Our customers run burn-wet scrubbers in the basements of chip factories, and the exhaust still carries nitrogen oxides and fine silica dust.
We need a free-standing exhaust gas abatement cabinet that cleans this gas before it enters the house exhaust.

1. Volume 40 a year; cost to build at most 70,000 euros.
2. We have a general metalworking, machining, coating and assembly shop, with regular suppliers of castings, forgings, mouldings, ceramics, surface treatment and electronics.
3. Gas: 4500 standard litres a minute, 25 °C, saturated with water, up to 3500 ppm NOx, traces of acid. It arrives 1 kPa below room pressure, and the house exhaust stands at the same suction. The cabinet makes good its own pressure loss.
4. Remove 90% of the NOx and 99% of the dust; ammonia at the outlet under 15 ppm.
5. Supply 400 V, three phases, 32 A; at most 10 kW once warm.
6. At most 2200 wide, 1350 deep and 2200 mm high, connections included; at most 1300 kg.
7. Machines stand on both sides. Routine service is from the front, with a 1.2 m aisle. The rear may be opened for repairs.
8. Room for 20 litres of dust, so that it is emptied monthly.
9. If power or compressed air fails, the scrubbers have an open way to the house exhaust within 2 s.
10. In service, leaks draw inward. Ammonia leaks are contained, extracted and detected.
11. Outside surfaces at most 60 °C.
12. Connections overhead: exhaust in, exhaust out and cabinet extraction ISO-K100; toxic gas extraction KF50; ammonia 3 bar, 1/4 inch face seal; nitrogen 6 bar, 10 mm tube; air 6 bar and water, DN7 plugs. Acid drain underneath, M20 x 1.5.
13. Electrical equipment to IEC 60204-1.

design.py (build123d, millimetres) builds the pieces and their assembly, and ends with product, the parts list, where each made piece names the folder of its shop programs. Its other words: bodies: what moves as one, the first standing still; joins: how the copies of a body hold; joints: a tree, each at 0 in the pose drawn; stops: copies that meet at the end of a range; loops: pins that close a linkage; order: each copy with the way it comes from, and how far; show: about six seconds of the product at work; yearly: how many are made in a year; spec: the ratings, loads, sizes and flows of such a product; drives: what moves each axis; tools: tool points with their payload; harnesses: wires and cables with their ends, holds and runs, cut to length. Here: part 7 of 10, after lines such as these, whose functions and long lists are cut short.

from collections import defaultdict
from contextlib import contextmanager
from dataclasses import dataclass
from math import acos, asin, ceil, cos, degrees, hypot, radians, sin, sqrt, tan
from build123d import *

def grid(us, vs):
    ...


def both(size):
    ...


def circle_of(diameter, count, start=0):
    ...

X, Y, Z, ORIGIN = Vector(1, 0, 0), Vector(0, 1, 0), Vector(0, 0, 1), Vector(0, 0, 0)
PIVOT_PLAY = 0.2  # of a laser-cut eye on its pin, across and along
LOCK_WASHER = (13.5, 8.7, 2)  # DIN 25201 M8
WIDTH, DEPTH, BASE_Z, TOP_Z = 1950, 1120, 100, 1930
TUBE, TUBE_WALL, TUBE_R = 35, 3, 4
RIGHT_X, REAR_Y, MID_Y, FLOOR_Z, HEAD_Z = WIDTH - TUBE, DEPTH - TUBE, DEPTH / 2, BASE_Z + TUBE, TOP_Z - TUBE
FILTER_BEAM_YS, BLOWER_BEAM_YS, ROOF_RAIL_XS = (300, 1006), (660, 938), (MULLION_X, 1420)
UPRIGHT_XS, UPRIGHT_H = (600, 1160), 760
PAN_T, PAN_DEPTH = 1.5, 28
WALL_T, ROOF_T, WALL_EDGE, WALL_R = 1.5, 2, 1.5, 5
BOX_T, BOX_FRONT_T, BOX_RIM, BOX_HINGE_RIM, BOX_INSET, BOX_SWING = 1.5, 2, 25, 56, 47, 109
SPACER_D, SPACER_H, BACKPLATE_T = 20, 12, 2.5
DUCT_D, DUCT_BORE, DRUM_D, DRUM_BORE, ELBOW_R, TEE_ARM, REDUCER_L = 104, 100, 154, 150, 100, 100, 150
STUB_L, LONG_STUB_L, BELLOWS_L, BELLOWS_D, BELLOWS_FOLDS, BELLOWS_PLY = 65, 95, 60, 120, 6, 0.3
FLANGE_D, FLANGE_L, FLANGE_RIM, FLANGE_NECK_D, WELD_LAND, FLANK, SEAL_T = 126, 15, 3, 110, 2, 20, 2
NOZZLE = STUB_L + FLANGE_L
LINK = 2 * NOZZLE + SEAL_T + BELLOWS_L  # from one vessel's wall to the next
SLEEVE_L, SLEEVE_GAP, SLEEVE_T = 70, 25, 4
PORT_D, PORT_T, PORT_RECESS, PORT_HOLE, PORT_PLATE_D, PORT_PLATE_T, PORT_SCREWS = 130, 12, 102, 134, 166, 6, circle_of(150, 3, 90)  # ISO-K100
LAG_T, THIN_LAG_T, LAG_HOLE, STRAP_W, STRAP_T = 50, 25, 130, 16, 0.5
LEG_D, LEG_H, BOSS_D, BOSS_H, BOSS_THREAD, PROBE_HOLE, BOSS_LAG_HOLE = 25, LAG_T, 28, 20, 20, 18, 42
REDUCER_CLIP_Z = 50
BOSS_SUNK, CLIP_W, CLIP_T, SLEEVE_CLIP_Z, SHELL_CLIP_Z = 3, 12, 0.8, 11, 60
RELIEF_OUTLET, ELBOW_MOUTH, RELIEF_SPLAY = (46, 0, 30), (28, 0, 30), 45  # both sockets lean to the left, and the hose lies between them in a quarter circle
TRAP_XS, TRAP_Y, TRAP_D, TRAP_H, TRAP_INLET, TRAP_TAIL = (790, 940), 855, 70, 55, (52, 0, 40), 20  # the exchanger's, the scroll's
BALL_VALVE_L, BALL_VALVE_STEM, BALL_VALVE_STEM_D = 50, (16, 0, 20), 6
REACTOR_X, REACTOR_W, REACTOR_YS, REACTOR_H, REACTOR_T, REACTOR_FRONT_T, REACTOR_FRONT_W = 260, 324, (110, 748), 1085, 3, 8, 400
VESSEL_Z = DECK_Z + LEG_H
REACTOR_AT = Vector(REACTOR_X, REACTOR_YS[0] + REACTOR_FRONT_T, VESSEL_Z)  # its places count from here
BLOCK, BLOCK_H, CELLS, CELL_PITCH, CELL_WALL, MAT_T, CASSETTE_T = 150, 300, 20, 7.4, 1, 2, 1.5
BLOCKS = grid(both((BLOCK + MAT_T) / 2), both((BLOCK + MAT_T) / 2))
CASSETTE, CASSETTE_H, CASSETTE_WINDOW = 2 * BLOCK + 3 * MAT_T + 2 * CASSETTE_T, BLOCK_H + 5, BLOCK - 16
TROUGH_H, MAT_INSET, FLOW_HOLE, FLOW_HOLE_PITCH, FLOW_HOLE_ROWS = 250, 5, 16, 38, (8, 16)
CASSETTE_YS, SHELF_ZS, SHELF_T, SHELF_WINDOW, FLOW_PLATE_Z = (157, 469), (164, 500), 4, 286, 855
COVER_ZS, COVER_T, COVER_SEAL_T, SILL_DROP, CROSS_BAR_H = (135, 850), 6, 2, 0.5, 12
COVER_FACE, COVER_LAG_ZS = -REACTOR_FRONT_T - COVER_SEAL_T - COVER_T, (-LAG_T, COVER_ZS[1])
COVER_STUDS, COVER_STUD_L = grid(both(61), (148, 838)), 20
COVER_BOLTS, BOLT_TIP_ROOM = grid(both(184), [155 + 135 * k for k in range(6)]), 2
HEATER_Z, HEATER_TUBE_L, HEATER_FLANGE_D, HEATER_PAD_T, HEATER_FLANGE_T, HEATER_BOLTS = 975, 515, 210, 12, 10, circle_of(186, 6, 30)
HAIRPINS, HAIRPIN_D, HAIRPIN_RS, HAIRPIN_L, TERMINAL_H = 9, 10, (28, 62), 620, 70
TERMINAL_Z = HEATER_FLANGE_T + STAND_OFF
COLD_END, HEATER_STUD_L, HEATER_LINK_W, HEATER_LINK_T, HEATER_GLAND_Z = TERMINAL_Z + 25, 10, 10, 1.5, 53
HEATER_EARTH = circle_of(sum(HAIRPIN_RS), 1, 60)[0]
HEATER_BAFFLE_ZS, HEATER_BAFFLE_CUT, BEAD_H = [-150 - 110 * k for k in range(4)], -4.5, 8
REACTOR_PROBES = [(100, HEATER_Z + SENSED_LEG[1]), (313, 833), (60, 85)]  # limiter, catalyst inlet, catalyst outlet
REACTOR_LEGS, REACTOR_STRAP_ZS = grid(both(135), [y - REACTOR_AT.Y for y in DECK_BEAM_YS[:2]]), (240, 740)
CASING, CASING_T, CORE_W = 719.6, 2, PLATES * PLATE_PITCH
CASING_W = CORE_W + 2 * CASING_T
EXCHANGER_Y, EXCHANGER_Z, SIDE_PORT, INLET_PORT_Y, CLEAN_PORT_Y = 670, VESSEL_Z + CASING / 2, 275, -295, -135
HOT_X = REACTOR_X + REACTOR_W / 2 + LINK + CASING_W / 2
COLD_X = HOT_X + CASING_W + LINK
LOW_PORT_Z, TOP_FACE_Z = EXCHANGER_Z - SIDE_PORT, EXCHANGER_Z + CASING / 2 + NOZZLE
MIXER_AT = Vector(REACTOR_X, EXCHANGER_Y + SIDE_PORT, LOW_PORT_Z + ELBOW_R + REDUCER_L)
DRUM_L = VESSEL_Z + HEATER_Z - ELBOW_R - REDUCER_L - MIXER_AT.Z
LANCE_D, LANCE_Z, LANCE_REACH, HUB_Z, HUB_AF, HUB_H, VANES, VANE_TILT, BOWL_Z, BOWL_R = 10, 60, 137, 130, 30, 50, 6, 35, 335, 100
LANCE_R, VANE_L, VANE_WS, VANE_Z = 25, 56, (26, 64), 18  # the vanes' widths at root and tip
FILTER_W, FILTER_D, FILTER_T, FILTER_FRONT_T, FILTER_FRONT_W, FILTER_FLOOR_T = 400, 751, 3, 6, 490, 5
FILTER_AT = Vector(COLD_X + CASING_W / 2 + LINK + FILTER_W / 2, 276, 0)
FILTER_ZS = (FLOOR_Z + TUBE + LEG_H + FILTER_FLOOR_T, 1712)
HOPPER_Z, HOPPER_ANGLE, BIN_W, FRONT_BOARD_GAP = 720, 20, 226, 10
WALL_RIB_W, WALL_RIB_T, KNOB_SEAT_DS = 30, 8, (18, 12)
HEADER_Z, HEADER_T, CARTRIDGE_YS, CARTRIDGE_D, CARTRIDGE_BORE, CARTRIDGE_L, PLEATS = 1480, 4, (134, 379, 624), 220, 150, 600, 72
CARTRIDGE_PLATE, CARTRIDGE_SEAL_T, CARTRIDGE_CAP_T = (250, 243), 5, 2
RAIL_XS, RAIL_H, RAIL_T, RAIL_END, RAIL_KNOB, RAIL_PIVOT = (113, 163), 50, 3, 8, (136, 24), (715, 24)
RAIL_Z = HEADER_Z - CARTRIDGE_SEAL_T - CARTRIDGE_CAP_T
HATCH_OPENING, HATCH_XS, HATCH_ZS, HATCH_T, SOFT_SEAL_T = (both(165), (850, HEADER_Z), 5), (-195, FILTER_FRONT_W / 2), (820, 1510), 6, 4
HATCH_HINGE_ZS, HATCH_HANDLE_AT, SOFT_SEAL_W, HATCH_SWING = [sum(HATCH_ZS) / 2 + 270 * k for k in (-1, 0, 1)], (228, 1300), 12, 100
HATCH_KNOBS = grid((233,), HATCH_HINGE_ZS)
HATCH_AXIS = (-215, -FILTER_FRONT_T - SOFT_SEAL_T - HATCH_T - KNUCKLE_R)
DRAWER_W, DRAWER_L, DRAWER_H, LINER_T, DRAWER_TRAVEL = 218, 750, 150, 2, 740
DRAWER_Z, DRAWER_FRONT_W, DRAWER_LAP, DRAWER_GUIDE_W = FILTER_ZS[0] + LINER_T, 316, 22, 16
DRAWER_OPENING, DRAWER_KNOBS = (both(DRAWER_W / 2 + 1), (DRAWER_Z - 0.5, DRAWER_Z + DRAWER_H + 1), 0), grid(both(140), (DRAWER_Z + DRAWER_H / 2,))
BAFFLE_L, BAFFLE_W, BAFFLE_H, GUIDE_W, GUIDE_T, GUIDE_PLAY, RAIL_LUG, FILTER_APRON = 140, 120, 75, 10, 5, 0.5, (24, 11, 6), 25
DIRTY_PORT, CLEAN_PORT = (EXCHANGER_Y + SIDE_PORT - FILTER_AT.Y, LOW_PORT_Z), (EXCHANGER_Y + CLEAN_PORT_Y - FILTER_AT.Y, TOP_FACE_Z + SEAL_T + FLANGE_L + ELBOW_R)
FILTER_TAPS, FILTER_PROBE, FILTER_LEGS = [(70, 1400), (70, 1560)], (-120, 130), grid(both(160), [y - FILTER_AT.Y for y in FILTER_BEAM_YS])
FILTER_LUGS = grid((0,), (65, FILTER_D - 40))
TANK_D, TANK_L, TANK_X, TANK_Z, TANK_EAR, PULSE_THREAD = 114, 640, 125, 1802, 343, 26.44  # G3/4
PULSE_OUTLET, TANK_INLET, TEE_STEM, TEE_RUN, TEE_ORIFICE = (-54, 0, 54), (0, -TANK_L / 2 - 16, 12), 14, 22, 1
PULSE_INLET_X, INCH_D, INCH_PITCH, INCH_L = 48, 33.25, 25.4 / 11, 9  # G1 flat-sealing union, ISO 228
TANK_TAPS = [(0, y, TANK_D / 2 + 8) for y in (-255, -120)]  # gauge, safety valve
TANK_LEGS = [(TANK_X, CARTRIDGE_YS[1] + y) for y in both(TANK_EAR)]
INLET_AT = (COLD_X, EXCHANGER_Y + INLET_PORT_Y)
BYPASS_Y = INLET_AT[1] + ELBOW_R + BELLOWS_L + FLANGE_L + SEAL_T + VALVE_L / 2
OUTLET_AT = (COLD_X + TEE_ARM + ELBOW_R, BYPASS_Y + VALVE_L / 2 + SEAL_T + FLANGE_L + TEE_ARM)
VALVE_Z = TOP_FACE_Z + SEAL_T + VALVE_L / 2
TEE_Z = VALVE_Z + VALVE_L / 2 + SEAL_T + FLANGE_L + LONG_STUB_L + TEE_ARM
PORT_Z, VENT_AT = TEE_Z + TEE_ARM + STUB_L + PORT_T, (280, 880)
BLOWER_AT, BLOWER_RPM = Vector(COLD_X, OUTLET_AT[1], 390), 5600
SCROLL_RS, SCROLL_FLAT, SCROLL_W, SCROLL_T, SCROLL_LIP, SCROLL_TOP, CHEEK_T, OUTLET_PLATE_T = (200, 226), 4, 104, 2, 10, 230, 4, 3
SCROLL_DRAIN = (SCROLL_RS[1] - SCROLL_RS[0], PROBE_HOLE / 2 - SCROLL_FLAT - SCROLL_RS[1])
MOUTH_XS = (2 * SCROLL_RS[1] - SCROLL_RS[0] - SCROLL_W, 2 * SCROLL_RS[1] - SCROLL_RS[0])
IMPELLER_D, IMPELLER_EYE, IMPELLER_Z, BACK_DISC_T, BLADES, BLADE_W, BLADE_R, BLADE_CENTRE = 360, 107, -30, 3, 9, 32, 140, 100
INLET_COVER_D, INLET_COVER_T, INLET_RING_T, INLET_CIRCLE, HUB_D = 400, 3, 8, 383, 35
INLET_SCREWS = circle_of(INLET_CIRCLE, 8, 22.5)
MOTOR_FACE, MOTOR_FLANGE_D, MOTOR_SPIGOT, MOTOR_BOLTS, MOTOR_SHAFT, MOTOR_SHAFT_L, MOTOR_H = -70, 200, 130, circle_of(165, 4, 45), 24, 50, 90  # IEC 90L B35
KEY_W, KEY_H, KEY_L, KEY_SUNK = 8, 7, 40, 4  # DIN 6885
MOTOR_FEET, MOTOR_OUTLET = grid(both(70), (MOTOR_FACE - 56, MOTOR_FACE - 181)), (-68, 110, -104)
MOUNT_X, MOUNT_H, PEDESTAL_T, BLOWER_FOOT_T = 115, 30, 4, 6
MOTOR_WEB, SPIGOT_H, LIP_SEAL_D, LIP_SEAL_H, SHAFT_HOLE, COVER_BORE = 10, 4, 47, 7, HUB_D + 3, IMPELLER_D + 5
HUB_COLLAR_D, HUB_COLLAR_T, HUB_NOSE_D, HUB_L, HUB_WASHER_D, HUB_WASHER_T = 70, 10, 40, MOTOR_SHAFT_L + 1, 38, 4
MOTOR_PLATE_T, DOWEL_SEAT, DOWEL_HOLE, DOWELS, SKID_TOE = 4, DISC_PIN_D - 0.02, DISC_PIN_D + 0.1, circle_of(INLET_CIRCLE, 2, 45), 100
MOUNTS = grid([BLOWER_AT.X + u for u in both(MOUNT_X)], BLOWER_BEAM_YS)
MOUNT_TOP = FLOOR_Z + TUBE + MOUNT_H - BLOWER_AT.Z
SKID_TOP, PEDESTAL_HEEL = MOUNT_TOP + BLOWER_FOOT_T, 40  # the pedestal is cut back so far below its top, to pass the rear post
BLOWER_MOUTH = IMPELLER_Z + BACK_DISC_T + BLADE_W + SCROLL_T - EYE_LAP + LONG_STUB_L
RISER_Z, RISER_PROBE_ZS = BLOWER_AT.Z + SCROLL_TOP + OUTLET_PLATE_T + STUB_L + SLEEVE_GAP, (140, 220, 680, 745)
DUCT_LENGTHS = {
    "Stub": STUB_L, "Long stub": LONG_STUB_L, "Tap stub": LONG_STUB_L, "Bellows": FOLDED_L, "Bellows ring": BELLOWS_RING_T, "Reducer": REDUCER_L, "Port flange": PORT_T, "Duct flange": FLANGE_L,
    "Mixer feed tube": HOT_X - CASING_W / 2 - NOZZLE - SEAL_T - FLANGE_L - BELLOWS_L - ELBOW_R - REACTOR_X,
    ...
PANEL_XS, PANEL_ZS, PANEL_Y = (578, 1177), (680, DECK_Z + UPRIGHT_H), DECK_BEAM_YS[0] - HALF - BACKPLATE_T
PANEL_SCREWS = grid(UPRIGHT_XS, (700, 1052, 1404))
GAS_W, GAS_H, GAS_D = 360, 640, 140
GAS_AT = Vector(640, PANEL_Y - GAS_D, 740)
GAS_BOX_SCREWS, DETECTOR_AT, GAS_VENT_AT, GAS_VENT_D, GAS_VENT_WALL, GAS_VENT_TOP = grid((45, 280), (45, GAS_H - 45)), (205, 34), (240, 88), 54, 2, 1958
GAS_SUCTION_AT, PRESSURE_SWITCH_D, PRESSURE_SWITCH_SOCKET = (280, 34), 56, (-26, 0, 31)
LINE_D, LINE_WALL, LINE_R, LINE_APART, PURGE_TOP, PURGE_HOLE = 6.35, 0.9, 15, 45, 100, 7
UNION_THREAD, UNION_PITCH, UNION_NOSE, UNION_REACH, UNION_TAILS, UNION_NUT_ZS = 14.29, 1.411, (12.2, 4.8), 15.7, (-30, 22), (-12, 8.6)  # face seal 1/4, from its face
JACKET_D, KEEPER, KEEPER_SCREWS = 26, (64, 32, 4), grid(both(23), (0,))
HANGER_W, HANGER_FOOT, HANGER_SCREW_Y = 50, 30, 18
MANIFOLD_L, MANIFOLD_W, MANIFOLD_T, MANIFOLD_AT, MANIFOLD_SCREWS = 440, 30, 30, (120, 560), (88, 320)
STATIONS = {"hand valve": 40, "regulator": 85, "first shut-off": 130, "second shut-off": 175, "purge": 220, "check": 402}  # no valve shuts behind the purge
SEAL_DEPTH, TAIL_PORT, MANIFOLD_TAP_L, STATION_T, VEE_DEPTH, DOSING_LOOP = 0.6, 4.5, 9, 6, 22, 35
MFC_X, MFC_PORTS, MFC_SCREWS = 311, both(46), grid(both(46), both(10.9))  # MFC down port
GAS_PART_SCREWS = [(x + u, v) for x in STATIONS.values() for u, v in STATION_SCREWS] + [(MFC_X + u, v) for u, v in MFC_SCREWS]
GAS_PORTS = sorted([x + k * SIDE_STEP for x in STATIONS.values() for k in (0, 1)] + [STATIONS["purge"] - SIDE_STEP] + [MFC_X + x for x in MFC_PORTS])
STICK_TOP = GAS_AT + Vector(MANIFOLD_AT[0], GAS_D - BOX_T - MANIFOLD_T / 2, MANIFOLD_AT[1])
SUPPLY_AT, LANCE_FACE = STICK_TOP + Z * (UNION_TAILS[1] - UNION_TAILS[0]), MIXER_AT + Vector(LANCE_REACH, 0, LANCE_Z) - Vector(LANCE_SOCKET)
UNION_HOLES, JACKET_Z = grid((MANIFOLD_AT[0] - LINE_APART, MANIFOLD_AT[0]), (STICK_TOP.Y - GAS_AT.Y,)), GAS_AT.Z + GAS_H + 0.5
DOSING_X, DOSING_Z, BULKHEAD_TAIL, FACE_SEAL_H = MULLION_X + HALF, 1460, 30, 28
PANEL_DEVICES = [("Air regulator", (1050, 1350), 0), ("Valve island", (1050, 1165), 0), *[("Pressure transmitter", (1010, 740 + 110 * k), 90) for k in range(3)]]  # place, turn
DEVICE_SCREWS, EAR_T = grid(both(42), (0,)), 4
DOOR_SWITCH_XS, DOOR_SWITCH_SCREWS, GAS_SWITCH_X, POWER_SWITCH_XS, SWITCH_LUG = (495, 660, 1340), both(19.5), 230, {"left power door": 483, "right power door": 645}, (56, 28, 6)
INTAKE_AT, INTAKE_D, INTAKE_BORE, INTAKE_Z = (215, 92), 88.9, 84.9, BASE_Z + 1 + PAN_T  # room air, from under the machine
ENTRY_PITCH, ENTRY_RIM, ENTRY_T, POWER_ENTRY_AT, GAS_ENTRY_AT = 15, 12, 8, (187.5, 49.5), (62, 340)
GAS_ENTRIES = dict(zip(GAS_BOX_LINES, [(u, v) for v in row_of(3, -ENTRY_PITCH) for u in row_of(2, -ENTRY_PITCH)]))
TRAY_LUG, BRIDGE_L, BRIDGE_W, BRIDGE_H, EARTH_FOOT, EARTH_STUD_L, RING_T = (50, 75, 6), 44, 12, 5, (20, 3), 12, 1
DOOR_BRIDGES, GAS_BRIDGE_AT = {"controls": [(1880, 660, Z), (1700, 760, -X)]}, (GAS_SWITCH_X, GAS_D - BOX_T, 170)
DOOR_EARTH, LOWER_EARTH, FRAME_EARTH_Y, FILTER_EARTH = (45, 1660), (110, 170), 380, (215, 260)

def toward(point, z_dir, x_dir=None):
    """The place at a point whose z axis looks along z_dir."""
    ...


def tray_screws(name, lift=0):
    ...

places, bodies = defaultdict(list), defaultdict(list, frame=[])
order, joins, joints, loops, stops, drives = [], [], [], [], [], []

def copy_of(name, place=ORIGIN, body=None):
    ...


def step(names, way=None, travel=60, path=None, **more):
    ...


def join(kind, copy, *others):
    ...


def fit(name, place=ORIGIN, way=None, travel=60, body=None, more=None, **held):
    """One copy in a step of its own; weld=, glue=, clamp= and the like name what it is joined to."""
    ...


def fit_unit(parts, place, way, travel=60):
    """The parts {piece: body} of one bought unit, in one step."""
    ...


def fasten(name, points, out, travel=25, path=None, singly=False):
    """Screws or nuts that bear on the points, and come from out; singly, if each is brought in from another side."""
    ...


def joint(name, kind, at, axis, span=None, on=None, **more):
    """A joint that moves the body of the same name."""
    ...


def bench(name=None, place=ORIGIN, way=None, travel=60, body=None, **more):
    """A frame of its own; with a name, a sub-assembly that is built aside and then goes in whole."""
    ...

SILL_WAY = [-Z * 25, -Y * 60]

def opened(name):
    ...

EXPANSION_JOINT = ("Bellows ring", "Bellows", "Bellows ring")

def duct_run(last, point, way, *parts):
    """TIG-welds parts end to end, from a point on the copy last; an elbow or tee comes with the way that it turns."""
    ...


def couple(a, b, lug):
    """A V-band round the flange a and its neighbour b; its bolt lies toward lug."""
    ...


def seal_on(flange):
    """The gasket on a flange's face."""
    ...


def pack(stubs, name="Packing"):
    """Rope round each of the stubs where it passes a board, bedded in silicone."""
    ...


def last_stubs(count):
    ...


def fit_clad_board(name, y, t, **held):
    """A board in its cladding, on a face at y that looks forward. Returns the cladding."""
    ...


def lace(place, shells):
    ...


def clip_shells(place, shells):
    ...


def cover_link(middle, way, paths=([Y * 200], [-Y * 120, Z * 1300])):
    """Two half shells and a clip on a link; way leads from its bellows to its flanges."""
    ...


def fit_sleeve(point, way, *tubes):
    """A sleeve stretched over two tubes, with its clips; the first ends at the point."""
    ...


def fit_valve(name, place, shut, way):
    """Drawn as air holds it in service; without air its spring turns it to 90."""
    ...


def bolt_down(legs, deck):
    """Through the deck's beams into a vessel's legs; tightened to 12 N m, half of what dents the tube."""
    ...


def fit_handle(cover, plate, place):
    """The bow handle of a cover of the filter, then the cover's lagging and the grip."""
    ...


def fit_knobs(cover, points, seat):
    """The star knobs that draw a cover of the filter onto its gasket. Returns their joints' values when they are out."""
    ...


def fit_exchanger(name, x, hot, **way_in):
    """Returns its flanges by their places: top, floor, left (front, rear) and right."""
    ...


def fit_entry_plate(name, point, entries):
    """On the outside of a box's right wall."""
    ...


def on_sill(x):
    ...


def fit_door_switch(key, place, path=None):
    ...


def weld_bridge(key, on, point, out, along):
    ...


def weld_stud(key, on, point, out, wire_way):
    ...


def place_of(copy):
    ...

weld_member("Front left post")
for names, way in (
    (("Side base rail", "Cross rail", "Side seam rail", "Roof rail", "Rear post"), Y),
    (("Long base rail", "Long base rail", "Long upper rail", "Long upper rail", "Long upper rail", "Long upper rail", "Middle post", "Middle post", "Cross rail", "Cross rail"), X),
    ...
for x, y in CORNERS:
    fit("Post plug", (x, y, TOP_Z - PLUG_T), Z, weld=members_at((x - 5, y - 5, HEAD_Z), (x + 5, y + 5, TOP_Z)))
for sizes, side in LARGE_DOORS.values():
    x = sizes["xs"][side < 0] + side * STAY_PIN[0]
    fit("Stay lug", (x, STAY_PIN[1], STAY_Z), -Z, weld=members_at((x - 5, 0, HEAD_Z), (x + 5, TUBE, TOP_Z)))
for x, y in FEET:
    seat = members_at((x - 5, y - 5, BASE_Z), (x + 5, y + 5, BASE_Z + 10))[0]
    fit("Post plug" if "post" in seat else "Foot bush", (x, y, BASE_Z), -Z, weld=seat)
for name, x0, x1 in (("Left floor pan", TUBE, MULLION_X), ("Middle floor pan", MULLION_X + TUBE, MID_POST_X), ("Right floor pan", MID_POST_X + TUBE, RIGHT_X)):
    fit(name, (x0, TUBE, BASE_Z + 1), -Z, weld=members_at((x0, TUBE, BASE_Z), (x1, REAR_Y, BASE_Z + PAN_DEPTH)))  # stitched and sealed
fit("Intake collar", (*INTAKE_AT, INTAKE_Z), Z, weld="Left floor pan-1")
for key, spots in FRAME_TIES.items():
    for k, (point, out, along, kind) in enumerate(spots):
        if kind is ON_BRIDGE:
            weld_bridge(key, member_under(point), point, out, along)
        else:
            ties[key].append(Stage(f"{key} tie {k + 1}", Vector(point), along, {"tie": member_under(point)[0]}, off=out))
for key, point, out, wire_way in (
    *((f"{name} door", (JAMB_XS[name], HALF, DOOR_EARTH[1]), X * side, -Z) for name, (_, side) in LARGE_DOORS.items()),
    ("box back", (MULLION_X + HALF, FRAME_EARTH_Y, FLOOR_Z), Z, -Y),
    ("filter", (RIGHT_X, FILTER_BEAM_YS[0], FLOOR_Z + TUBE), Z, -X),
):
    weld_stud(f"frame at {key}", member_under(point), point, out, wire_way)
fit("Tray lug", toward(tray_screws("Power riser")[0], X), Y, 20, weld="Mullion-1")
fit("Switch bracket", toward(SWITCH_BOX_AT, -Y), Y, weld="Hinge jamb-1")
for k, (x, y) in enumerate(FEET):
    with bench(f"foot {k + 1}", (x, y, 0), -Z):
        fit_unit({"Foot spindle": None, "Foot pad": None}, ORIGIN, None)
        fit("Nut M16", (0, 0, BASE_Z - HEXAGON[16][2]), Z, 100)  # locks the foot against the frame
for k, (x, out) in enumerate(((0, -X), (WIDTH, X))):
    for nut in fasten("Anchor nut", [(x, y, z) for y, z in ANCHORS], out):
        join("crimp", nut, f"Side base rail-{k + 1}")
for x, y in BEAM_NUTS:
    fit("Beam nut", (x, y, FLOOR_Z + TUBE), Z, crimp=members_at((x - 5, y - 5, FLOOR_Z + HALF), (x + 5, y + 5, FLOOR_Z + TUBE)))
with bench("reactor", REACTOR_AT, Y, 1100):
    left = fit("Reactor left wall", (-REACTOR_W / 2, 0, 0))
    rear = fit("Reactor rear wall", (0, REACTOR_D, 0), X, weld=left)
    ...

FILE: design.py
with bench(place=REACTOR_AT):
    bolt_down(REACTOR_LEGS, -LEG_H)
    for k, ((z, shelf), y) in enumerate(grid(list(zip(SHELF_ZS, shelves)), CASSETTE_YS[::-1])):
        with bench(f"cassette {k + 1}", (0, y, z + SEAL_T), -Y, 800):
            trough = fit("Cassette trough")
            for v in (CASSETTE_T - CASSETTE / 2, CASSETTE / 2):
                fit("Cassette end", (0, v, 0), Y if v > 0 else -Y, weld=trough)
            mat = fit("Catalyst mat", (0, 0, CASSETTE_T + MAT_INSET), Z, 320, glue=trough)  # refractory cement
            for u, v in BLOCKS:
                fit("Catalyst block", (u, v, CASSETTE_T), Z, 320, rests=trough)
            fit("Cassette gasket", (0, 0, -SEAL_T), -Z, glue=trough, rests=shelf)  # refractory cement
    fit("Reactor cover gasket", (0, -REACTOR_FRONT_T, 0), -Y)
    fit("Reactor cover", (0, -REACTOR_FRONT_T - COVER_SEAL_T, 0), -Y)
    fasten("Bolt M8x16", [(x, COVER_FACE, z) for x, z in COVER_BOLTS], -Y)
    fasten("Nut M8", [(x, COVER_FACE, z) for x, z in COVER_STUDS], -Y)
    with bench(place=toward((0, -REACTOR_FRONT_T - HEATER_PAD_T - SEAL_T, HEATER_Z), -Y, -X)):
        fit("Heater gasket", (0, 0, -SEAL_T), Z)
        with bench("heater", ORIGIN, Z, 760):
            elements = [fit("Heater element")]
            elements += [fit("Heater element", Rot(0, 0, 360 * k / HAIRPINS), -Z, HAIRPIN_L + 100) for k in range(1, HAIRPINS)]
            for k, z in enumerate(HEATER_BAFFLE_ZS[::-1]):
                middle = k % 2 * (HAIRPINS // 2)
                fit("Heater baffle", Location((0, 0, z), 360 * middle / HAIRPINS), Z, HAIRPIN_L, weld=elements[middle])  # the other legs slide in it
            fit("Heater flange", ORIGIN, Z, 80, weld=elements)
            fit("Heater quilt", (0, 0, HEATER_FLANGE_T), Z, 80)
            floor = fit("Terminal floor", (0, 0, TERMINAL_Z - CASING_T), Z, weld=elements)
            fit("Terminal post", (0, 0, TERMINAL_Z), Z, weld=floor)
            weld_stud("heater", floor, (*HEATER_EARTH, TERMINAL_Z), Z, X.rotate(Axis.Z, -60))
            drum = fit("Terminal drum", (0, 0, TERMINAL_Z), Z, 80, weld=floor)
            heater_boss = fit("Sensor boss", toward((BOSS_SUNK - DRUM_BORE / 2, 0, TERMINAL_Z + HEATER_GLAND_Z), -X), -X, weld=drum)
            fit("Star link", (0, 0, COLD_END), Z)
            for k in range(3):
                fit("Phase link", Location((0, 0, COLD_END), 120 * k), Z)
            inner, outer = (circle_of(2 * r, HAIRPINS) for r in HAIRPIN_RS)
            fasten("Nut M4", [(*point, COLD_END + HEATER_LINK_T + RING_T * (point in outer[::3])) for point in inner + outer], Z, 50)
        fasten("Bolt M8x20", [(x, y, HEATER_FLANGE_T) for x, y in HEATER_BOLTS], Z)
    fit("Thermocouple", toward((REACTOR_W / 2 + LAG_T, *REACTOR_PROBES[0]), X, -Z), X, 160)
    reactor_boards.append(fit_clad_board("Reactor front", COVER_FACE, LAG_T))
    for z in REACTOR_STRAP_ZS:
        fit("Reactor strap", (0, 0, z), more={"in_place": "wound"}, tie=reactor_boards)

# ---- Gas panel
with bench("gas panel", ORIGIN, -Y, 250):
    fit("Gas panel", (PANEL_XS[0], PANEL_Y, PANEL_ZS[0]))
    for name, (x, z), angle in PANEL_DEVICES:
        with bench(place=toward((x, PANEL_Y, z), -Y) * Rot(0, 0, angle)):
            fit(name, ORIGIN, Z)
            fasten("Screw M5x10", [(u, v, EAR_T) for u, v in DEVICE_SCREWS], Z)
    with bench("gas box", GAS_AT, -Y):
        gas_box = fit("Gas box wrap")
        sides = [fit("Gas box side", ORIGIN, -X, weld=gas_box), fit("Gas box entry side", (GAS_W - BOX_INSET - BOX_T, 0, 0), X, weld=gas_box)]
        with bench("gas box front", ORIGIN, -Y):
            front = fit("Gas box front", weld=[gas_box, *sides])
            fit("Switch lug", on_sill(GAS_SWITCH_X), Y, weld=front)
        weld_bridge("gas door", gas_box, GAS_BRIDGE_AT, -Y, -Z)
        fit_entry_plate("Gas box entry plate", (GAS_W - BOX_INSET, *GAS_ENTRY_AT), GAS_ENTRIES)
        for name, at in (("Pressure switch", GAS_SUCTION_AT), ("Ammonia detector", DETECTOR_AT)):  # ammonia rises
            fit(name, toward((*at, GAS_H), Z, -X), Z)
            fasten("Small gland nut", [(*at, GAS_H - BOX_T)], -Z, path=[-Z * 50, -Y * 100])
    with bench(place=GAS_AT):
        fasten("Screw M5x10", [(x, GAS_D - BOX_T, z) for x, z in GAS_BOX_SCREWS], -Y)
        with bench("gas stick", toward((MANIFOLD_AT[0], GAS_D - BOX_T - MANIFOLD_T, MANIFOLD_AT[1]), -Y, -Z), path=[-Z * 50, -Y * 160]):
            manifold, axis = fit("Gas manifold"), -MANIFOLD_T / 2
            fit("Union body", toward((UNION_TAILS[0], 0, axis), -X), -X, weld=manifold)  # the gas lines are orbital-welded
            dosing = fit("Dosing tail", (MANIFOLD_L, 0, axis), Z, weld=manifold)
            fit("Union body", toward((UNION_TAILS[0], -LINE_APART, axis), -X), -X, weld=dosing)
            fit("Purge tail", (STATIONS["purge"], MANIFOLD_W / 2, axis), Y, weld=manifold)
            fasten("C-seal", [(x, 0, -SEAL_DEPTH) for x in GAS_PORTS], Z)
            pair = fit_unit({"Hand valve": None, "Hand valve lever": "ammonia valve"}, (STATIONS["hand valve"], 0), Z)
            joint("ammonia valve", "hinge", (STATIONS["hand valve"], 0), -Z, (0, 90), holds_by=pair)
            for station, name in (("regulator", "Gas regulator"), ("first shut-off", "Shut-off valve"), ("second shut-off", "Shut-off valve"), ("purge", "Purge valve"), ("check", "Check valve")):
                fit(name, (STATIONS[station], 0), Z)
            fit("Flow controller", (MFC_X, 0), Z)
            fasten("Screw M4x12", [(u, v, STATION_T) for u, v in GAS_PART_SCREWS], Z)
        fasten("Screw M5x10", [(MANIFOLD_AT[0], GAS_D + BACKPLATE_T, MANIFOLD_AT[1] - x) for x in MANIFOLD_SCREWS], Y)
        fit_door_switch("gas door", on_sill(GAS_SWITCH_X), SILL_WAY)
    fit("Purge check valve", STICK_TOP + Vector(LINE_APART, 0, PURGE_TOP), Z, 20, crimp="Purge tail-1")  # a nut drives its ferrules into the tube
fasten("Screw M6x12", [(x, PANEL_Y, z) for x, z in PANEL_SCREWS if x == UPRIGHT_XS[0]], -Y)
with bench("supply line", (SUPPLY_AT.X, SUPPLY_AT.Y, 0), Z, 120):
    supply = fit("Supply line", Z * SUPPLY_AT.Z)
    fit("Union nut", Z * (SUPPLY_AT.Z - UNION_TAILS[1]), -Z, weld=supply)
    fit("Ammonia inlet", Z * TOP_Z, Z, weld=supply)
with bench("supply jacket", (SUPPLY_AT.X, SUPPLY_AT.Y, 0), Z, 600):
    jacket = fit("Supply jacket", Z * JACKET_Z)
    fit("Inlet keeper", Z * (TOP_Z - KEEPER[2]), Z, weld=jacket)
with bench("gas vent", (GAS_AT.X + GAS_VENT_AT[0], GAS_AT.Y + GAS_VENT_AT[1], 0), Z):
    vent = fit("Gas vent tube", (0, 0, GAS_AT.Z + GAS_H), weld=gas_box)
    fit("Gas vent collar", (0, 0, TOP_Z - ROOF_T), Z, weld=vent)
    fit("Gas vent flange", (0, 0, GAS_VENT_TOP), Z, weld=vent)

# ---- Exchangers and mixer
ELBOW_HALVES = (Location(), toward((ELBOW_R, 0, ELBOW_R), -X, -Z))
ELBOW_MIDDLE = Pos(ELBOW_R, 0, 0) * Rot(0, 45, 0) * Pos(-ELBOW_R, 0, 0)
hot = fit_exchanger("recovery exchanger", HOT_X, True, way=X, travel=200)
couple(reactor_out, hot["front"], -Y)
cover_link((HOT_X - (CASING_W + LINK) / 2, EXCHANGER_Y - SIDE_PORT, LOW_PORT_Z), X, ([Z * 80, Y * 800], [-Z * 200, -Y * 550]))
cold = fit_exchanger("inlet exchanger", COLD_X, False, path=[X * 20, Z * 1350])
couple(hot["right"], cold["left"], Y)
cover_link((HOT_X + (CASING_W + LINK) / 2, EXCHANGER_Y + SIDE_PORT, EXCHANGER_Z + SIDE_PORT), -X)
with bench("mixer", MIXER_AT, Y, 350):
    drum = fit("Mixer drum")
    lance = fit("Lance", (0, 0, LANCE_Z), more={"path": [-X * 66, -Z * 160]}, weld=drum)
    fit("Lance elbow", LANCE_FACE - MIXER_AT, X, weld=lance)
    with bench("swirler", (0, 0, HUB_Z), Z, 300):
        hub = fit("Injector hub", weld=lance)
        for k in range(VANES):
            place = Rot(0, 0, 30 + 360 * k / VANES) * Location((HUB_AF / 2, 0, VANE_Z), (VANE_TILT, 0, 0))
            fit("Swirl vane", place, Plane(place).x_dir, weld=hub)
    fit("Mixer bowl", (0, 0, BOWL_Z), Z, 80, weld=drum)
    mixer_out = duct_run(drum, (0, 0, DRUM_L), Z, "Reducer", ("Elbow", -Y), "Duct flange")
    mixer_in = duct_run(drum, ORIGIN, -Z, "Reducer", ("Elbow", X), "Mixer feed tube", *EXPANSION_JOINT, "Duct flange")
    seal_on(mixer_out)
    seal_on(mixer_in)
    shells = [fit("Mixer shell", toward(ORIGIN, Z, X * side), Y * side, 200, glue=drum) for side in (-1, 1)]  # silicone
    for z in (LANCE_Z + SHELL_CLIP_Z, DRUM_L - SHELL_CLIP_Z):
        fit("Mixer shell clip", (0, 0, z), more={"in_place": "opened"}, clamp=shells)
    for name, halves, bind, middle, ducts in (
        ("Reducer shell", (Rot(0, 0, 90), Rot(0, 0, -90)), clip_shells, Pos(Z * REDUCER_CLIP_Z), ("Reducer-1", "Reducer-2")),
        ("Elbow shell", ELBOW_HALVES, lace, ELBOW_MIDDLE, ("Elbow-1", "Elbow-2")),
        ("Feed tube shell", (Location(), Rot(0, 0, 180)), lace, Pos(Z * SHELL_CLIP_Z), ("Mixer feed tube-1",)),
    ):
        for duct in ducts:
            place = Pos(-MIXER_AT) * place_of(duct)
            bind(place * middle, [fit(name, place * half, Plane(place * half).y_dir, 80, glue=duct) for half in halves])
couple(mixer_out, reactor_in, Z)
couple(mixer_in, hot["rear"], Y)
cover_link((HOT_X - (CASING_W + LINK) / 2, EXCHANGER_Y + SIDE_PORT, LOW_PORT_Z), X, ([Y * 200], [-Y * 100, -Z * 320, -X * 650]))
with bench("dosing line", path=[Z * 220, Y * 950]):
    dosing = fit("Dosing line", SUPPLY_AT - X * LINE_APART)
    for face in (SUPPLY_AT - Vector(LINE_APART, 0, UNION_TAILS[1]), LANCE_FACE):
        fit("Union nut", face, -Z, weld=dosing)
fit("Line grommet", GAS_AT + Vector(*UNION_HOLES[0], GAS_H - BOX_T), more={"in_place": "opened"})
for point in tray_screws("Rear tray"):  # the roof rails are drilled alike
    fit("Line hanger", (DOSING_X, point.Y - HANGER_SCREW_Y, DOSING_Z), more={"path": [-X * 45, Z * 520]})
    fasten("Screw M5x10", [(DOSING_X, point.Y, HEAD_Z - BOX_T)], -Z)
    fit("Line grommet", toward((DOSING_X, point.Y - HANGER_SCREW_Y, DOSING_Z), Y), more={"in_place": "opened"})

# ---- Blower; its screws and mounts are set with thread locker, and the impeller is balanced to ISO 21940 G2.5
for x, way in zip(TRAP_XS, (-X, X)):
    fit("Drain trap", toward((x, TRAP_Y, INTAKE_Z), Z, way), Z)
fasten("Small gland nut", [(x, TRAP_Y, INTAKE_Z - PAN_T) for x in TRAP_XS], -Z)
fasten("Rubber mount", [(x, y, FLOOR_Z + TUBE) for x, y in MOUNTS], Z)
seat = SCROLL_W / 2 + CHEEK_T + INLET_RING_T
with bench("blower", toward(BLOWER_AT, -Y), path=[Z * 2, -Y * 15, X * 1100]):
    back = fit("Blower back cheek", (0, 0, -SCROLL_W / 2 - CHEEK_T))
    motor_ring = fit("Cheek ring", (0, 0, -seat), -Z, weld=back)
    drain = toward((*SCROLL_DRAIN, -SCROLL_W / 2 - CHEEK_T), -Z, -X)
    fit("Sensor boss", drain, -Z, weld=back)
    scroll = fit("Scroll", ORIGIN, Z, weld=back)
    tongue = fit("Scroll tongue", (MOUTH_XS[0], SCROLL_TOP, 0), Z, weld=back)
    front = fit("Blower front cheek", (0, 0, SCROLL_W / 2), Z, weld=[scroll, tongue])
    fit("Cheek ring", (0, 0, SCROLL_W / 2 + CHEEK_T), Z, weld=front)
    mouth = fit("Blower outlet plate", toward((sum(MOUTH_XS) / 2, SCROLL_TOP, 0), Y), Y, weld=[back, front, scroll, tongue])
    blower_out = duct_run(mouth, (sum(MOUTH_XS) / 2, SCROLL_TOP + OUTLET_PLATE_T, 0), Y, "Stub")
    for x in both(MOUNT_X):
        for side, wall in ((1, front), (-1, back)):
            fit("Blower foot", toward((x, MOUNT_TOP, side * (SCROLL_W / 2 + CHEEK_T)), Y, -X * side), Z * side, weld=wall)
    for x, y in DOWELS:
        fit("Disc pin", toward((x, y, INLET_RING_T - seat), -Z), -Z, press=motor_ring)
    fit("Hose elbow", drain * Pos(0, 0, BOSS_H), -Z)
    fit("Cheek gasket", (0, 0, -seat - SEAL_T), -Z, 250)
with bench("blower drive", toward(BLOWER_AT, -Y), path=[Y * 85, Z * 22, -X * 135, Y * 320]):  # its way out for service, past the casing, the skids and the rear post
    plate = fit("Motor plate", (0, 0, -seat - SEAL_T - MOTOR_PLATE_T))
    adapter = fit("Motor adapter", (0, 0, MOTOR_FACE), Z, weld=plate)
    fit("Lip seal", (0, 0, MOTOR_FACE + SPIGOT_H), -Z, press=adapter)
    with bench("motor", (0, 0, MOTOR_FACE), -Z, 80):
        motor = fit_unit({"Motor case": None, "Motor shaft": "blower"}, ORIGIN, None)
        fit("Motor key", (MOTOR_SHAFT / 2 - KEY_SUNK, 0, MOTOR_SHAFT_L / 2), X, 10, "blower")
    fasten("Bolt M10x20", [(x, y, MOTOR_FACE - MOTOR_WEB) for x, y in MOTOR_BOLTS], -Z, 22, singly=True)
    fit("Motor pedestal", (0, -MOTOR_H, MOTOR_FACE), -Y)
    fasten("Bolt M8x25", [(x, -MOTOR_H - PEDESTAL_T, z) for x, z in MOTOR_FEET], -Y, 30)
    fasten("Nut M8", [(x, MOTOR_WEB - MOTOR_H, z) for x, z in MOTOR_FEET], Y, 11.5)
    with bench("impeller", ORIGIN, Z, 150, "blower"):
        hub = fit("Impeller hub", (0, 0, MOTOR_FACE))
        disc = fit("Impeller disc", (0, 0, IMPELLER_Z), Z, weld=hub)
        blades = [fit("Impeller blade", Rot(0, 0, 360 * k / BLADES) * Pos(BLADE_CENTRE, 0, IMPELLER_Z + BACK_DISC_T), Z, weld=disc) for k in range(BLADES)]
        fit("Impeller shroud", (0, 0, IMPELLER_Z + BACK_DISC_T + BLADE_W), Z, weld=blades)
        fit("Wear sleeve", (0, 0, MOTOR_FACE + SPIGOT_H), -Z, press=hub)
    with bench(place=(0, 0, MOTOR_FACE + HUB_L), body="blower"):
        fit("Impeller washer", ORIGIN, Z)
        fit("Lock washer", (0, 0, HUB_WASHER_T), Z)
        fasten("Bolt M8x20", [(0, 0, HUB_WASHER_T + LOCK_WASHER[2])], Z)
    joint("blower", "hinge", ORIGIN, Z)
    drives.append({"joint": "blower", "by": motor, "rated": 3.7, "peak": 5.6, "speed": BLOWER_RPM * 6, "brake": False})
with bench(place=toward(BLOWER_AT, -Y)):
    fasten("Screw M6x12", [(x, y, -seat - SEAL_T - MOTOR_PLATE_T) for x, y in INLET_SCREWS], -Z, 14, singly=True)
    fit("Cheek gasket", (0, 0, seat), more={"path": [Z * 60, Y * 20, -X * 120, Z * 700]})
    with bench("inlet cover", path=[Z * 130, Y * 20, -X * 120, Z * 700]):  # centred by a stepped mandrel through the stub into the impeller's eye
        cover = fit("Inlet cover", (0, 0, seat + SEAL_T))
        blower_in = fit("Long stub", (0, 0, BLOWER_MOUTH - LONG_STUB_L), Z, weld=cover)
    fasten("Screw M6x12", [(x, y, seat + SEAL_T + INLET_COVER_T) for x, y in INLET_SCREWS], Z, 14, singly=True)
for name, y, t in zip(("Bolt M8x16", "Bolt M8x20"), BLOWER_BEAM_YS, (0, PEDESTAL_T)):
    fasten(name, [(BLOWER_AT.X + u, y, BLOWER_AT.Z + SKID_TOP + t) for u in both(MOUNT_X)], Z, 22, singly=True)
with bench("suction duct", path=[-Y * 35, -Z * 40, -Y * 700]):
    suction = fit("Duct flange", toward((*INLET_AT, VESSEL_Z - NOZZLE - SEAL_T - FLANGE_L), Z))
    tube = duct_run(suction, (*INLET_AT, VESSEL_Z - NOZZLE - SEAL_T - FLANGE_L), -Z, "Down tube", ("Elbow", Y), "Suction tube")
    fit_sleeve(BLOWER_AT - Y * (BLOWER_MOUTH + SLEEVE_GAP), Y, tube, blower_in)
    seal_on(suction)
couple(suction, cold["floor"], -X)

# ---- Filter
lid_z = FILTER_ZS[1] + FILTER_T
with bench("filter", FILTER_AT, -Y, 1100):
    floor = fit("Filter floor", (0, 0, FILTER_ZS[0] - FILTER_FLOOR_T))
    walls, rails = [], []
    for name, side in (("Filter left wall", -1), ("Filter right wall", 1)):
        with bench(name.lower(), ORIGIN, X * side):
            walls.append(fit(name, weld=floor))
            fit("Drawer guide", (side * (BIN_W / 2 - FILTER_T - DRAWER_GUIDE_W / 2), 0, DRAWER_Z + DRAWER_H + 1), -X * side, weld=walls[-1])
            fit("Wall rib", (side * ((FILTER_W - WALL_RIB_W) / 2 - FILTER_T), (FILTER_D + WALL_RIB_T) / 2, HOPPER_Z), -X * side, weld=walls[-1])
            if side < 0:
                fit("Inlet baffle", toward((FILTER_T + BAFFLE_H - FILTER_W / 2, *DIRTY_PORT), -X), X, weld=walls[-1])
    with bench("header", ORIGIN, Z, 300):
        header = fit("Header plate", (0, 0, HEADER_Z), weld=walls)
        for name, side in (("Left clamp rail", -1), ("Right clamp rail", 1)):
            fit("Leg", (side * RAIL_KNOB[0], RAIL_KNOB[1], HEADER_Z + HEADER_T), Z, weld=header)
            fit("Rail lug", toward((side * RAIL_XS[1], RAIL_PIVOT[0], RAIL_Z - RAIL_PIVOT[1]), X * side), -Z, weld=header)
            with bench(name.lower(), (0, 0, RAIL_Z), -Z):
                rails.append(fit(name))
                fit("Cartridge guide", (side * ((CARTRIDGE_PLATE[0] + GUIDE_W) / 2 + GUIDE_PLAY), 0, 0), Z, weld=rails[-1])  # stitched on its outer side
            fasten("Shoulder screw", [(side * RAIL_XS[1], RAIL_PIVOT[0], RAIL_Z - RAIL_PIVOT[1])], -X * side)
    rear = fit("Filter rear wall", (0, FILTER_D, 0), Y, weld=[floor, *walls, header])
    filter_front = fit("Filter front", ORIGIN, -Y, weld=[floor, *walls, header])
    with bench("filter lid", ORIGIN, Z, 150):
        lid = fit("Filter lid", (0, 0, FILTER_ZS[1]), weld=[*walls, rear, filter_front])
        for y in CARTRIDGE_YS:
            fit("Blow pipe", (0, y, TANK_Z), Z, 120, weld=lid)
        for x, y in TANK_LEGS:
            fit("Leg", toward((x, y, lid_z + LEG_H), -Z), Z, weld=lid)
        for x, y in FILTER_LUGS:
            fit("Lifting lug", (x, y, lid_z), Z, weld=lid)
        fit("Sensor boss", (*FILTER_PROBE, lid_z), Z, weld=lid)
    for x, y in FILTER_LEGS:
        fit("Filter leg", (x, y, FLOOR_Z + TUBE), -Z, weld=floor)
    for y, z in FILTER_TAPS:
        fit("Sensor boss", toward((FILTER_W / 2, y, z), X), X, weld=walls[1])
    for z in HATCH_HINGE_ZS:
        fit("Hinge lug", (*HATCH_AXIS, z), -Y, weld=filter_front)
    for x, z in HATCH_KNOBS + DRAWER_KNOBS:
        fit("Knob seat", toward((x, -FILTER_FRONT_T, z), -Y), -Y, weld=filter_front)
    weld_stud("filter", filter_front, (FILTER_EARTH[0], -FILTER_FRONT_T, FILTER_EARTH[1]), -Y, -Z)
    filter_in = duct_run(walls[0], (-FILTER_W / 2, *DIRTY_PORT), -X, "Stub", *EXPANSION_JOINT, "Duct flange")
    filter_out = duct_run(walls[0], (-FILTER_W / 2, *CLEAN_PORT), -X, "Stub", "Duct flange")
    fit("Filter left board", (-FILTER_W / 2 - THIN_LAG_T, 0, 0), -X, 160, glue=walls[0])  # silicone adhesive, as on all the filter's boards
    fit("Filter right board", (FILTER_W / 2, 0, 0), X, glue=walls[1])
    fit("Filter rear board", (0, FILTER_D + FILTER_T, 0), Y, glue=rear)
    fit("Filter top board", (0, 0, lid_z), Z, 100, glue=lid)
    for wall, side in zip(walls, (-1, 1)):
        out, down = (way.rotate(Axis.Y, side * HOPPER_ANGLE) for way in (X * side, -Z))
        bend = Vector(side * (FILTER_W / 2 - 2 * FILTER_T), FILTER_D / 2, HOPPER_Z)
        fit("Hopper board", toward((side * BIN_W / 2, FILTER_D / 2, FILTER_ZS[0] + FILTER_T), X * side, Z), X * side, 100, glue=wall)
        fit("Hopper board", toward(bend + out * 2 * FILTER_T, out, down), X * side, 120, glue=wall)
    for name in ("Lower front board", "Upper front board"):
        fit(name, (0, -FILTER_FRONT_T, 0), -Y, glue=filter_front)
    for stub, name in zip(last_stubs(2), ("Short packing", "Packing")):
        pack([stub], name)
    seal_on(filter_in)
    fasten("Pressure tap", [(FILTER_W / 2 + BOSS_H, y, z) for y, z in FILTER_TAPS], X)
    fit("NOx sensor", toward((*FILTER_PROBE, lid_z + BOSS_H), Z, Y), Z, 50)
    fasten("Pulse valve", [(0, y, TANK_Z) for y in CARTRIDGE_YS], Z)
    inlets = [Vector(PULSE_INLET_X, y, TANK_Z) for y in CARTRIDGE_YS]
    fasten("Tank union gasket", inlets, X)
    step([copy_of("Pulse tank", (TANK_X, CARTRIDGE_YS[1], TANK_Z)), *(copy_of("Tank union nut", toward(point, X)) for point in inlets)], X)
    fasten("Bolt M8x16", [(x, y, lid_z + LEG_H + EAR_T) for x, y in TANK_LEGS], Z, 18)
with bench(place=place_of("Pulse tank-1")):
    fasten("Nitrogen tee", [TANK_INLET], -Y)
    with bench(place=toward(Vector(TANK_INLET) + Vector(TEE_RUN, -TEE_STEM), X, -Y)):
        pair = fit_unit({"Nitrogen valve": None, "Nitrogen valve lever": "nitrogen valve"}, ORIGIN, Z, 20)
        joint("nitrogen valve", "hinge", BALL_VALVE_STEM, X, (0, 90), holds_by=pair)
    for name, point in zip(("Tank gauge", "Safety valve"), TANK_TAPS):
        fit(name, point, Z)

with bench(place=FILTER_AT):
    for x, y in FILTER_LEGS:
        fasten("Bolt M8x70", [(x, y, FILTER_ZS[0])], Z, path=[Z * 80, X * x / 2])
    for y in CARTRIDGE_YS[::-1]:
        cage, *others = fit_unit(dict.fromkeys(("Cartridge cage", "Cartridge pleats", "Cartridge gasket")), (0, y, RAIL_Z), -Y, 800)
        join("glue", cage, *others)
        join("rests", cage, *rails)
    fasten("Rail knob", [(x, RAIL_KNOB[1], RAIL_Z - RAIL_T) for x in both(RAIL_KNOB[0])], -Z, 45)
    seat = -FILTER_FRONT_T - SOFT_SEAL_T
    fit("Hatch gasket", (0, -FILTER_FRONT_T, 0), -Y, glue=filter_front)  # silicone adhesive
    with bench("hatch", ORIGIN, -Y, body="hatch"):
        hatch = fit("Hatch", (0, seat, 0))
        straps = [fit("Hatch strap", (*HATCH_AXIS, z + PIVOT_PLAY / 2), -Y, weld=hatch) for z in HATCH_HINGE_ZS]
        fit_handle("Hatch", hatch, toward((HATCH_HANDLE_AT[0], seat - HATCH_T, HATCH_HANDLE_AT[1]), -Y, Z))
    fasten("Hatch pin", [(*HATCH_AXIS, z) for z in HATCH_HINGE_ZS], Z)
    undone = fit_knobs("hatch", HATCH_KNOBS, seat)
    joint("hatch", "hinge", (*HATCH_AXIS, HATCH_HINGE_ZS[1]), -Z, (0, HATCH_SWING), after={**opened("right"), **undone}, holds_by="hand")
    stops.append({"joint": "hatch", "at": HATCH_SWING, "between": [straps[0], filter_front]})
    fit("Drawer liner", (0, 0, FILTER_ZS[0]), more={"path": [Z * 20, -Y * 800]}, rests=floor)
    fit("Drawer gasket", (0, -FILTER_FRONT_T, 0), -Y, glue=filter_front)
    with bench("drawer", (0, seat, 0), -Y, 800, "drawer"):
        drawer = fit("Dust drawer", (0, 0, DRAWER_Z))
        face = fit("Drawer front", ORIGIN, -Y, weld=drawer)
        fit_handle("Drawer", face, toward((0, -HATCH_T, DRAWER_Z + DRAWER_H / 2), -Y))
    undone = fit_knobs("drawer", DRAWER_KNOBS, seat)
    joint("drawer", "slide", (0, 0, DRAWER_Z), -Y, (0, DRAWER_TRAVEL), after={**opened("right"), **undone}, comes_out=True)
couple(cold["right"], filter_in, Y)
cover_link((COLD_X + (CASING_W + LINK) / 2, EXCHANGER_Y + SIDE_PORT, LOW_PORT_Z), -X)

# ---- Upper ducts and valves
with bench("riser", (*OUTLET_AT, RISER_Z), Z, 1300):
    tube = fit("Riser tube")
    riser = duct_run(tube, (0, 0, DUCT_LENGTHS["Riser tube"]), Z, "Duct flange")
    for z in RISER_PROBE_ZS:
        fit("Sensor boss", toward((0, BOSS_SUNK - DUCT_BORE / 2, z), -Y), -Y, weld=tube)
    for z, name in zip(RISER_PROBE_ZS, ("NOx sensor", "Ammonia slip sensor", "Flow sensor", "Relief valve")):
        fit(name, toward((0, BOSS_SUNK - DUCT_BORE / 2 - BOSS_H, z), -Y, Z) * Rot(0, 0, RELIEF_SPLAY * (name == "Relief valve")), -Y, 50)
    fit_sleeve(ORIGIN, -Z, tube, blower_out)
with bench("clean gas duct", toward((HOT_X + ELBOW_R, FILTER_AT.Y + CLEAN_PORT[0], CLEAN_PORT[1]), X, Y), Z, 500):
    tube = fit("Clean gas tube")
    clean_in = duct_run(tube, (0, 0, DUCT_LENGTHS["Clean gas tube"]), Z, *EXPANSION_JOINT, "Duct flange")
    clean_out = duct_run(tube, ORIGIN, -Z, ("Elbow", -Y), "Duct flange")
    shells = [fit("Duct shell", toward(ORIGIN, Z, -Y * side), X * side, 100, glue=tube) for side in (-1, 1)]  # silicone
    for z in (SHELL_CLIP_Z, DUCT_LENGTHS["Clean gas tube"] - SHELL_CLIP_Z):
        lace(Pos(Z * z), shells)
    place, elbow = toward(ORIGIN, -Z, -Y), f"Elbow-{len(places['Elbow'])}"
    lace(place * ELBOW_MIDDLE, [fit("Elbow shell", place * half, Plane(place * half).y_dir, 80, glue=elbow) for half in ELBOW_HALVES])
    seal_on(clean_in)
    seal_on(clean_out)
couple(clean_in, filter_out, -Y)
couple(clean_out, hot["top"], -Y)
branches = []
for name, at, below, stem, branch in (("inlet", INLET_AT, cold["top"], -X, X), ("outlet", OUTLET_AT, riser, Y, -Y)):
    seal_on(below)
    body = fit_valve(f"{name} valve", toward((*at, VALVE_Z), Z, stem), False, Z)
    lug = -Y if name == "inlet" else -X
    couple(below, body, lug)
    with bench(f"{name} tee", (*at, 0), Z):
        foot_z = TEE_Z - TEE_ARM - LONG_STUB_L
        foot = fit("Duct flange", toward((0, 0, foot_z), -Z))
        tee = duct_run(foot, (0, 0, foot_z), Z, "Tap stub", ("Tee", branch))
        with bench(place=toward((0, BOSS_SUNK - DUCT_BORE / 2, foot_z + LONG_STUB_L / 2), -Y, -Z)):
            fit("Sensor boss", ORIGIN, Z, weld=f"Tap stub-{len(places['Tap stub'])}")
            fit("Pressure tap" if name == "inlet" else "Hose elbow", Location((0, 0, BOSS_H), -RELIEF_SPLAY * (name == "outlet")), Z)
        branches.append(duct_run(tee, Z * TEE_Z + branch * TEE_ARM, branch, *((("Elbow", Y), *EXPANSION_JOINT) if name == "inlet" else ()), "Duct flange"))
        stub = duct_run(tee, (0, 0, TEE_Z + TEE_ARM), Z, "Stub")
        fit("Port plate", (0, 0, TOP_Z - PORT_PLATE_T), Z, weld=stub)
        duct_run(stub, (0, 0, PORT_Z - PORT_T), Z, "Port flange")
        seal_on(foot)
        seal_on(branches[-1])
    couple(foot, body, lug)
body = fit_valve("bypass valve", toward((OUTLET_AT[0], BYPASS_Y, TEE_Z), -Y, -X), True, Z)
for flange in branches:
    couple(flange, body, Z)
for k, x in enumerate(DOOR_SWITCH_XS):
    fit_door_switch(f"door {k + 1}", (x, 0, HEAD_Z))
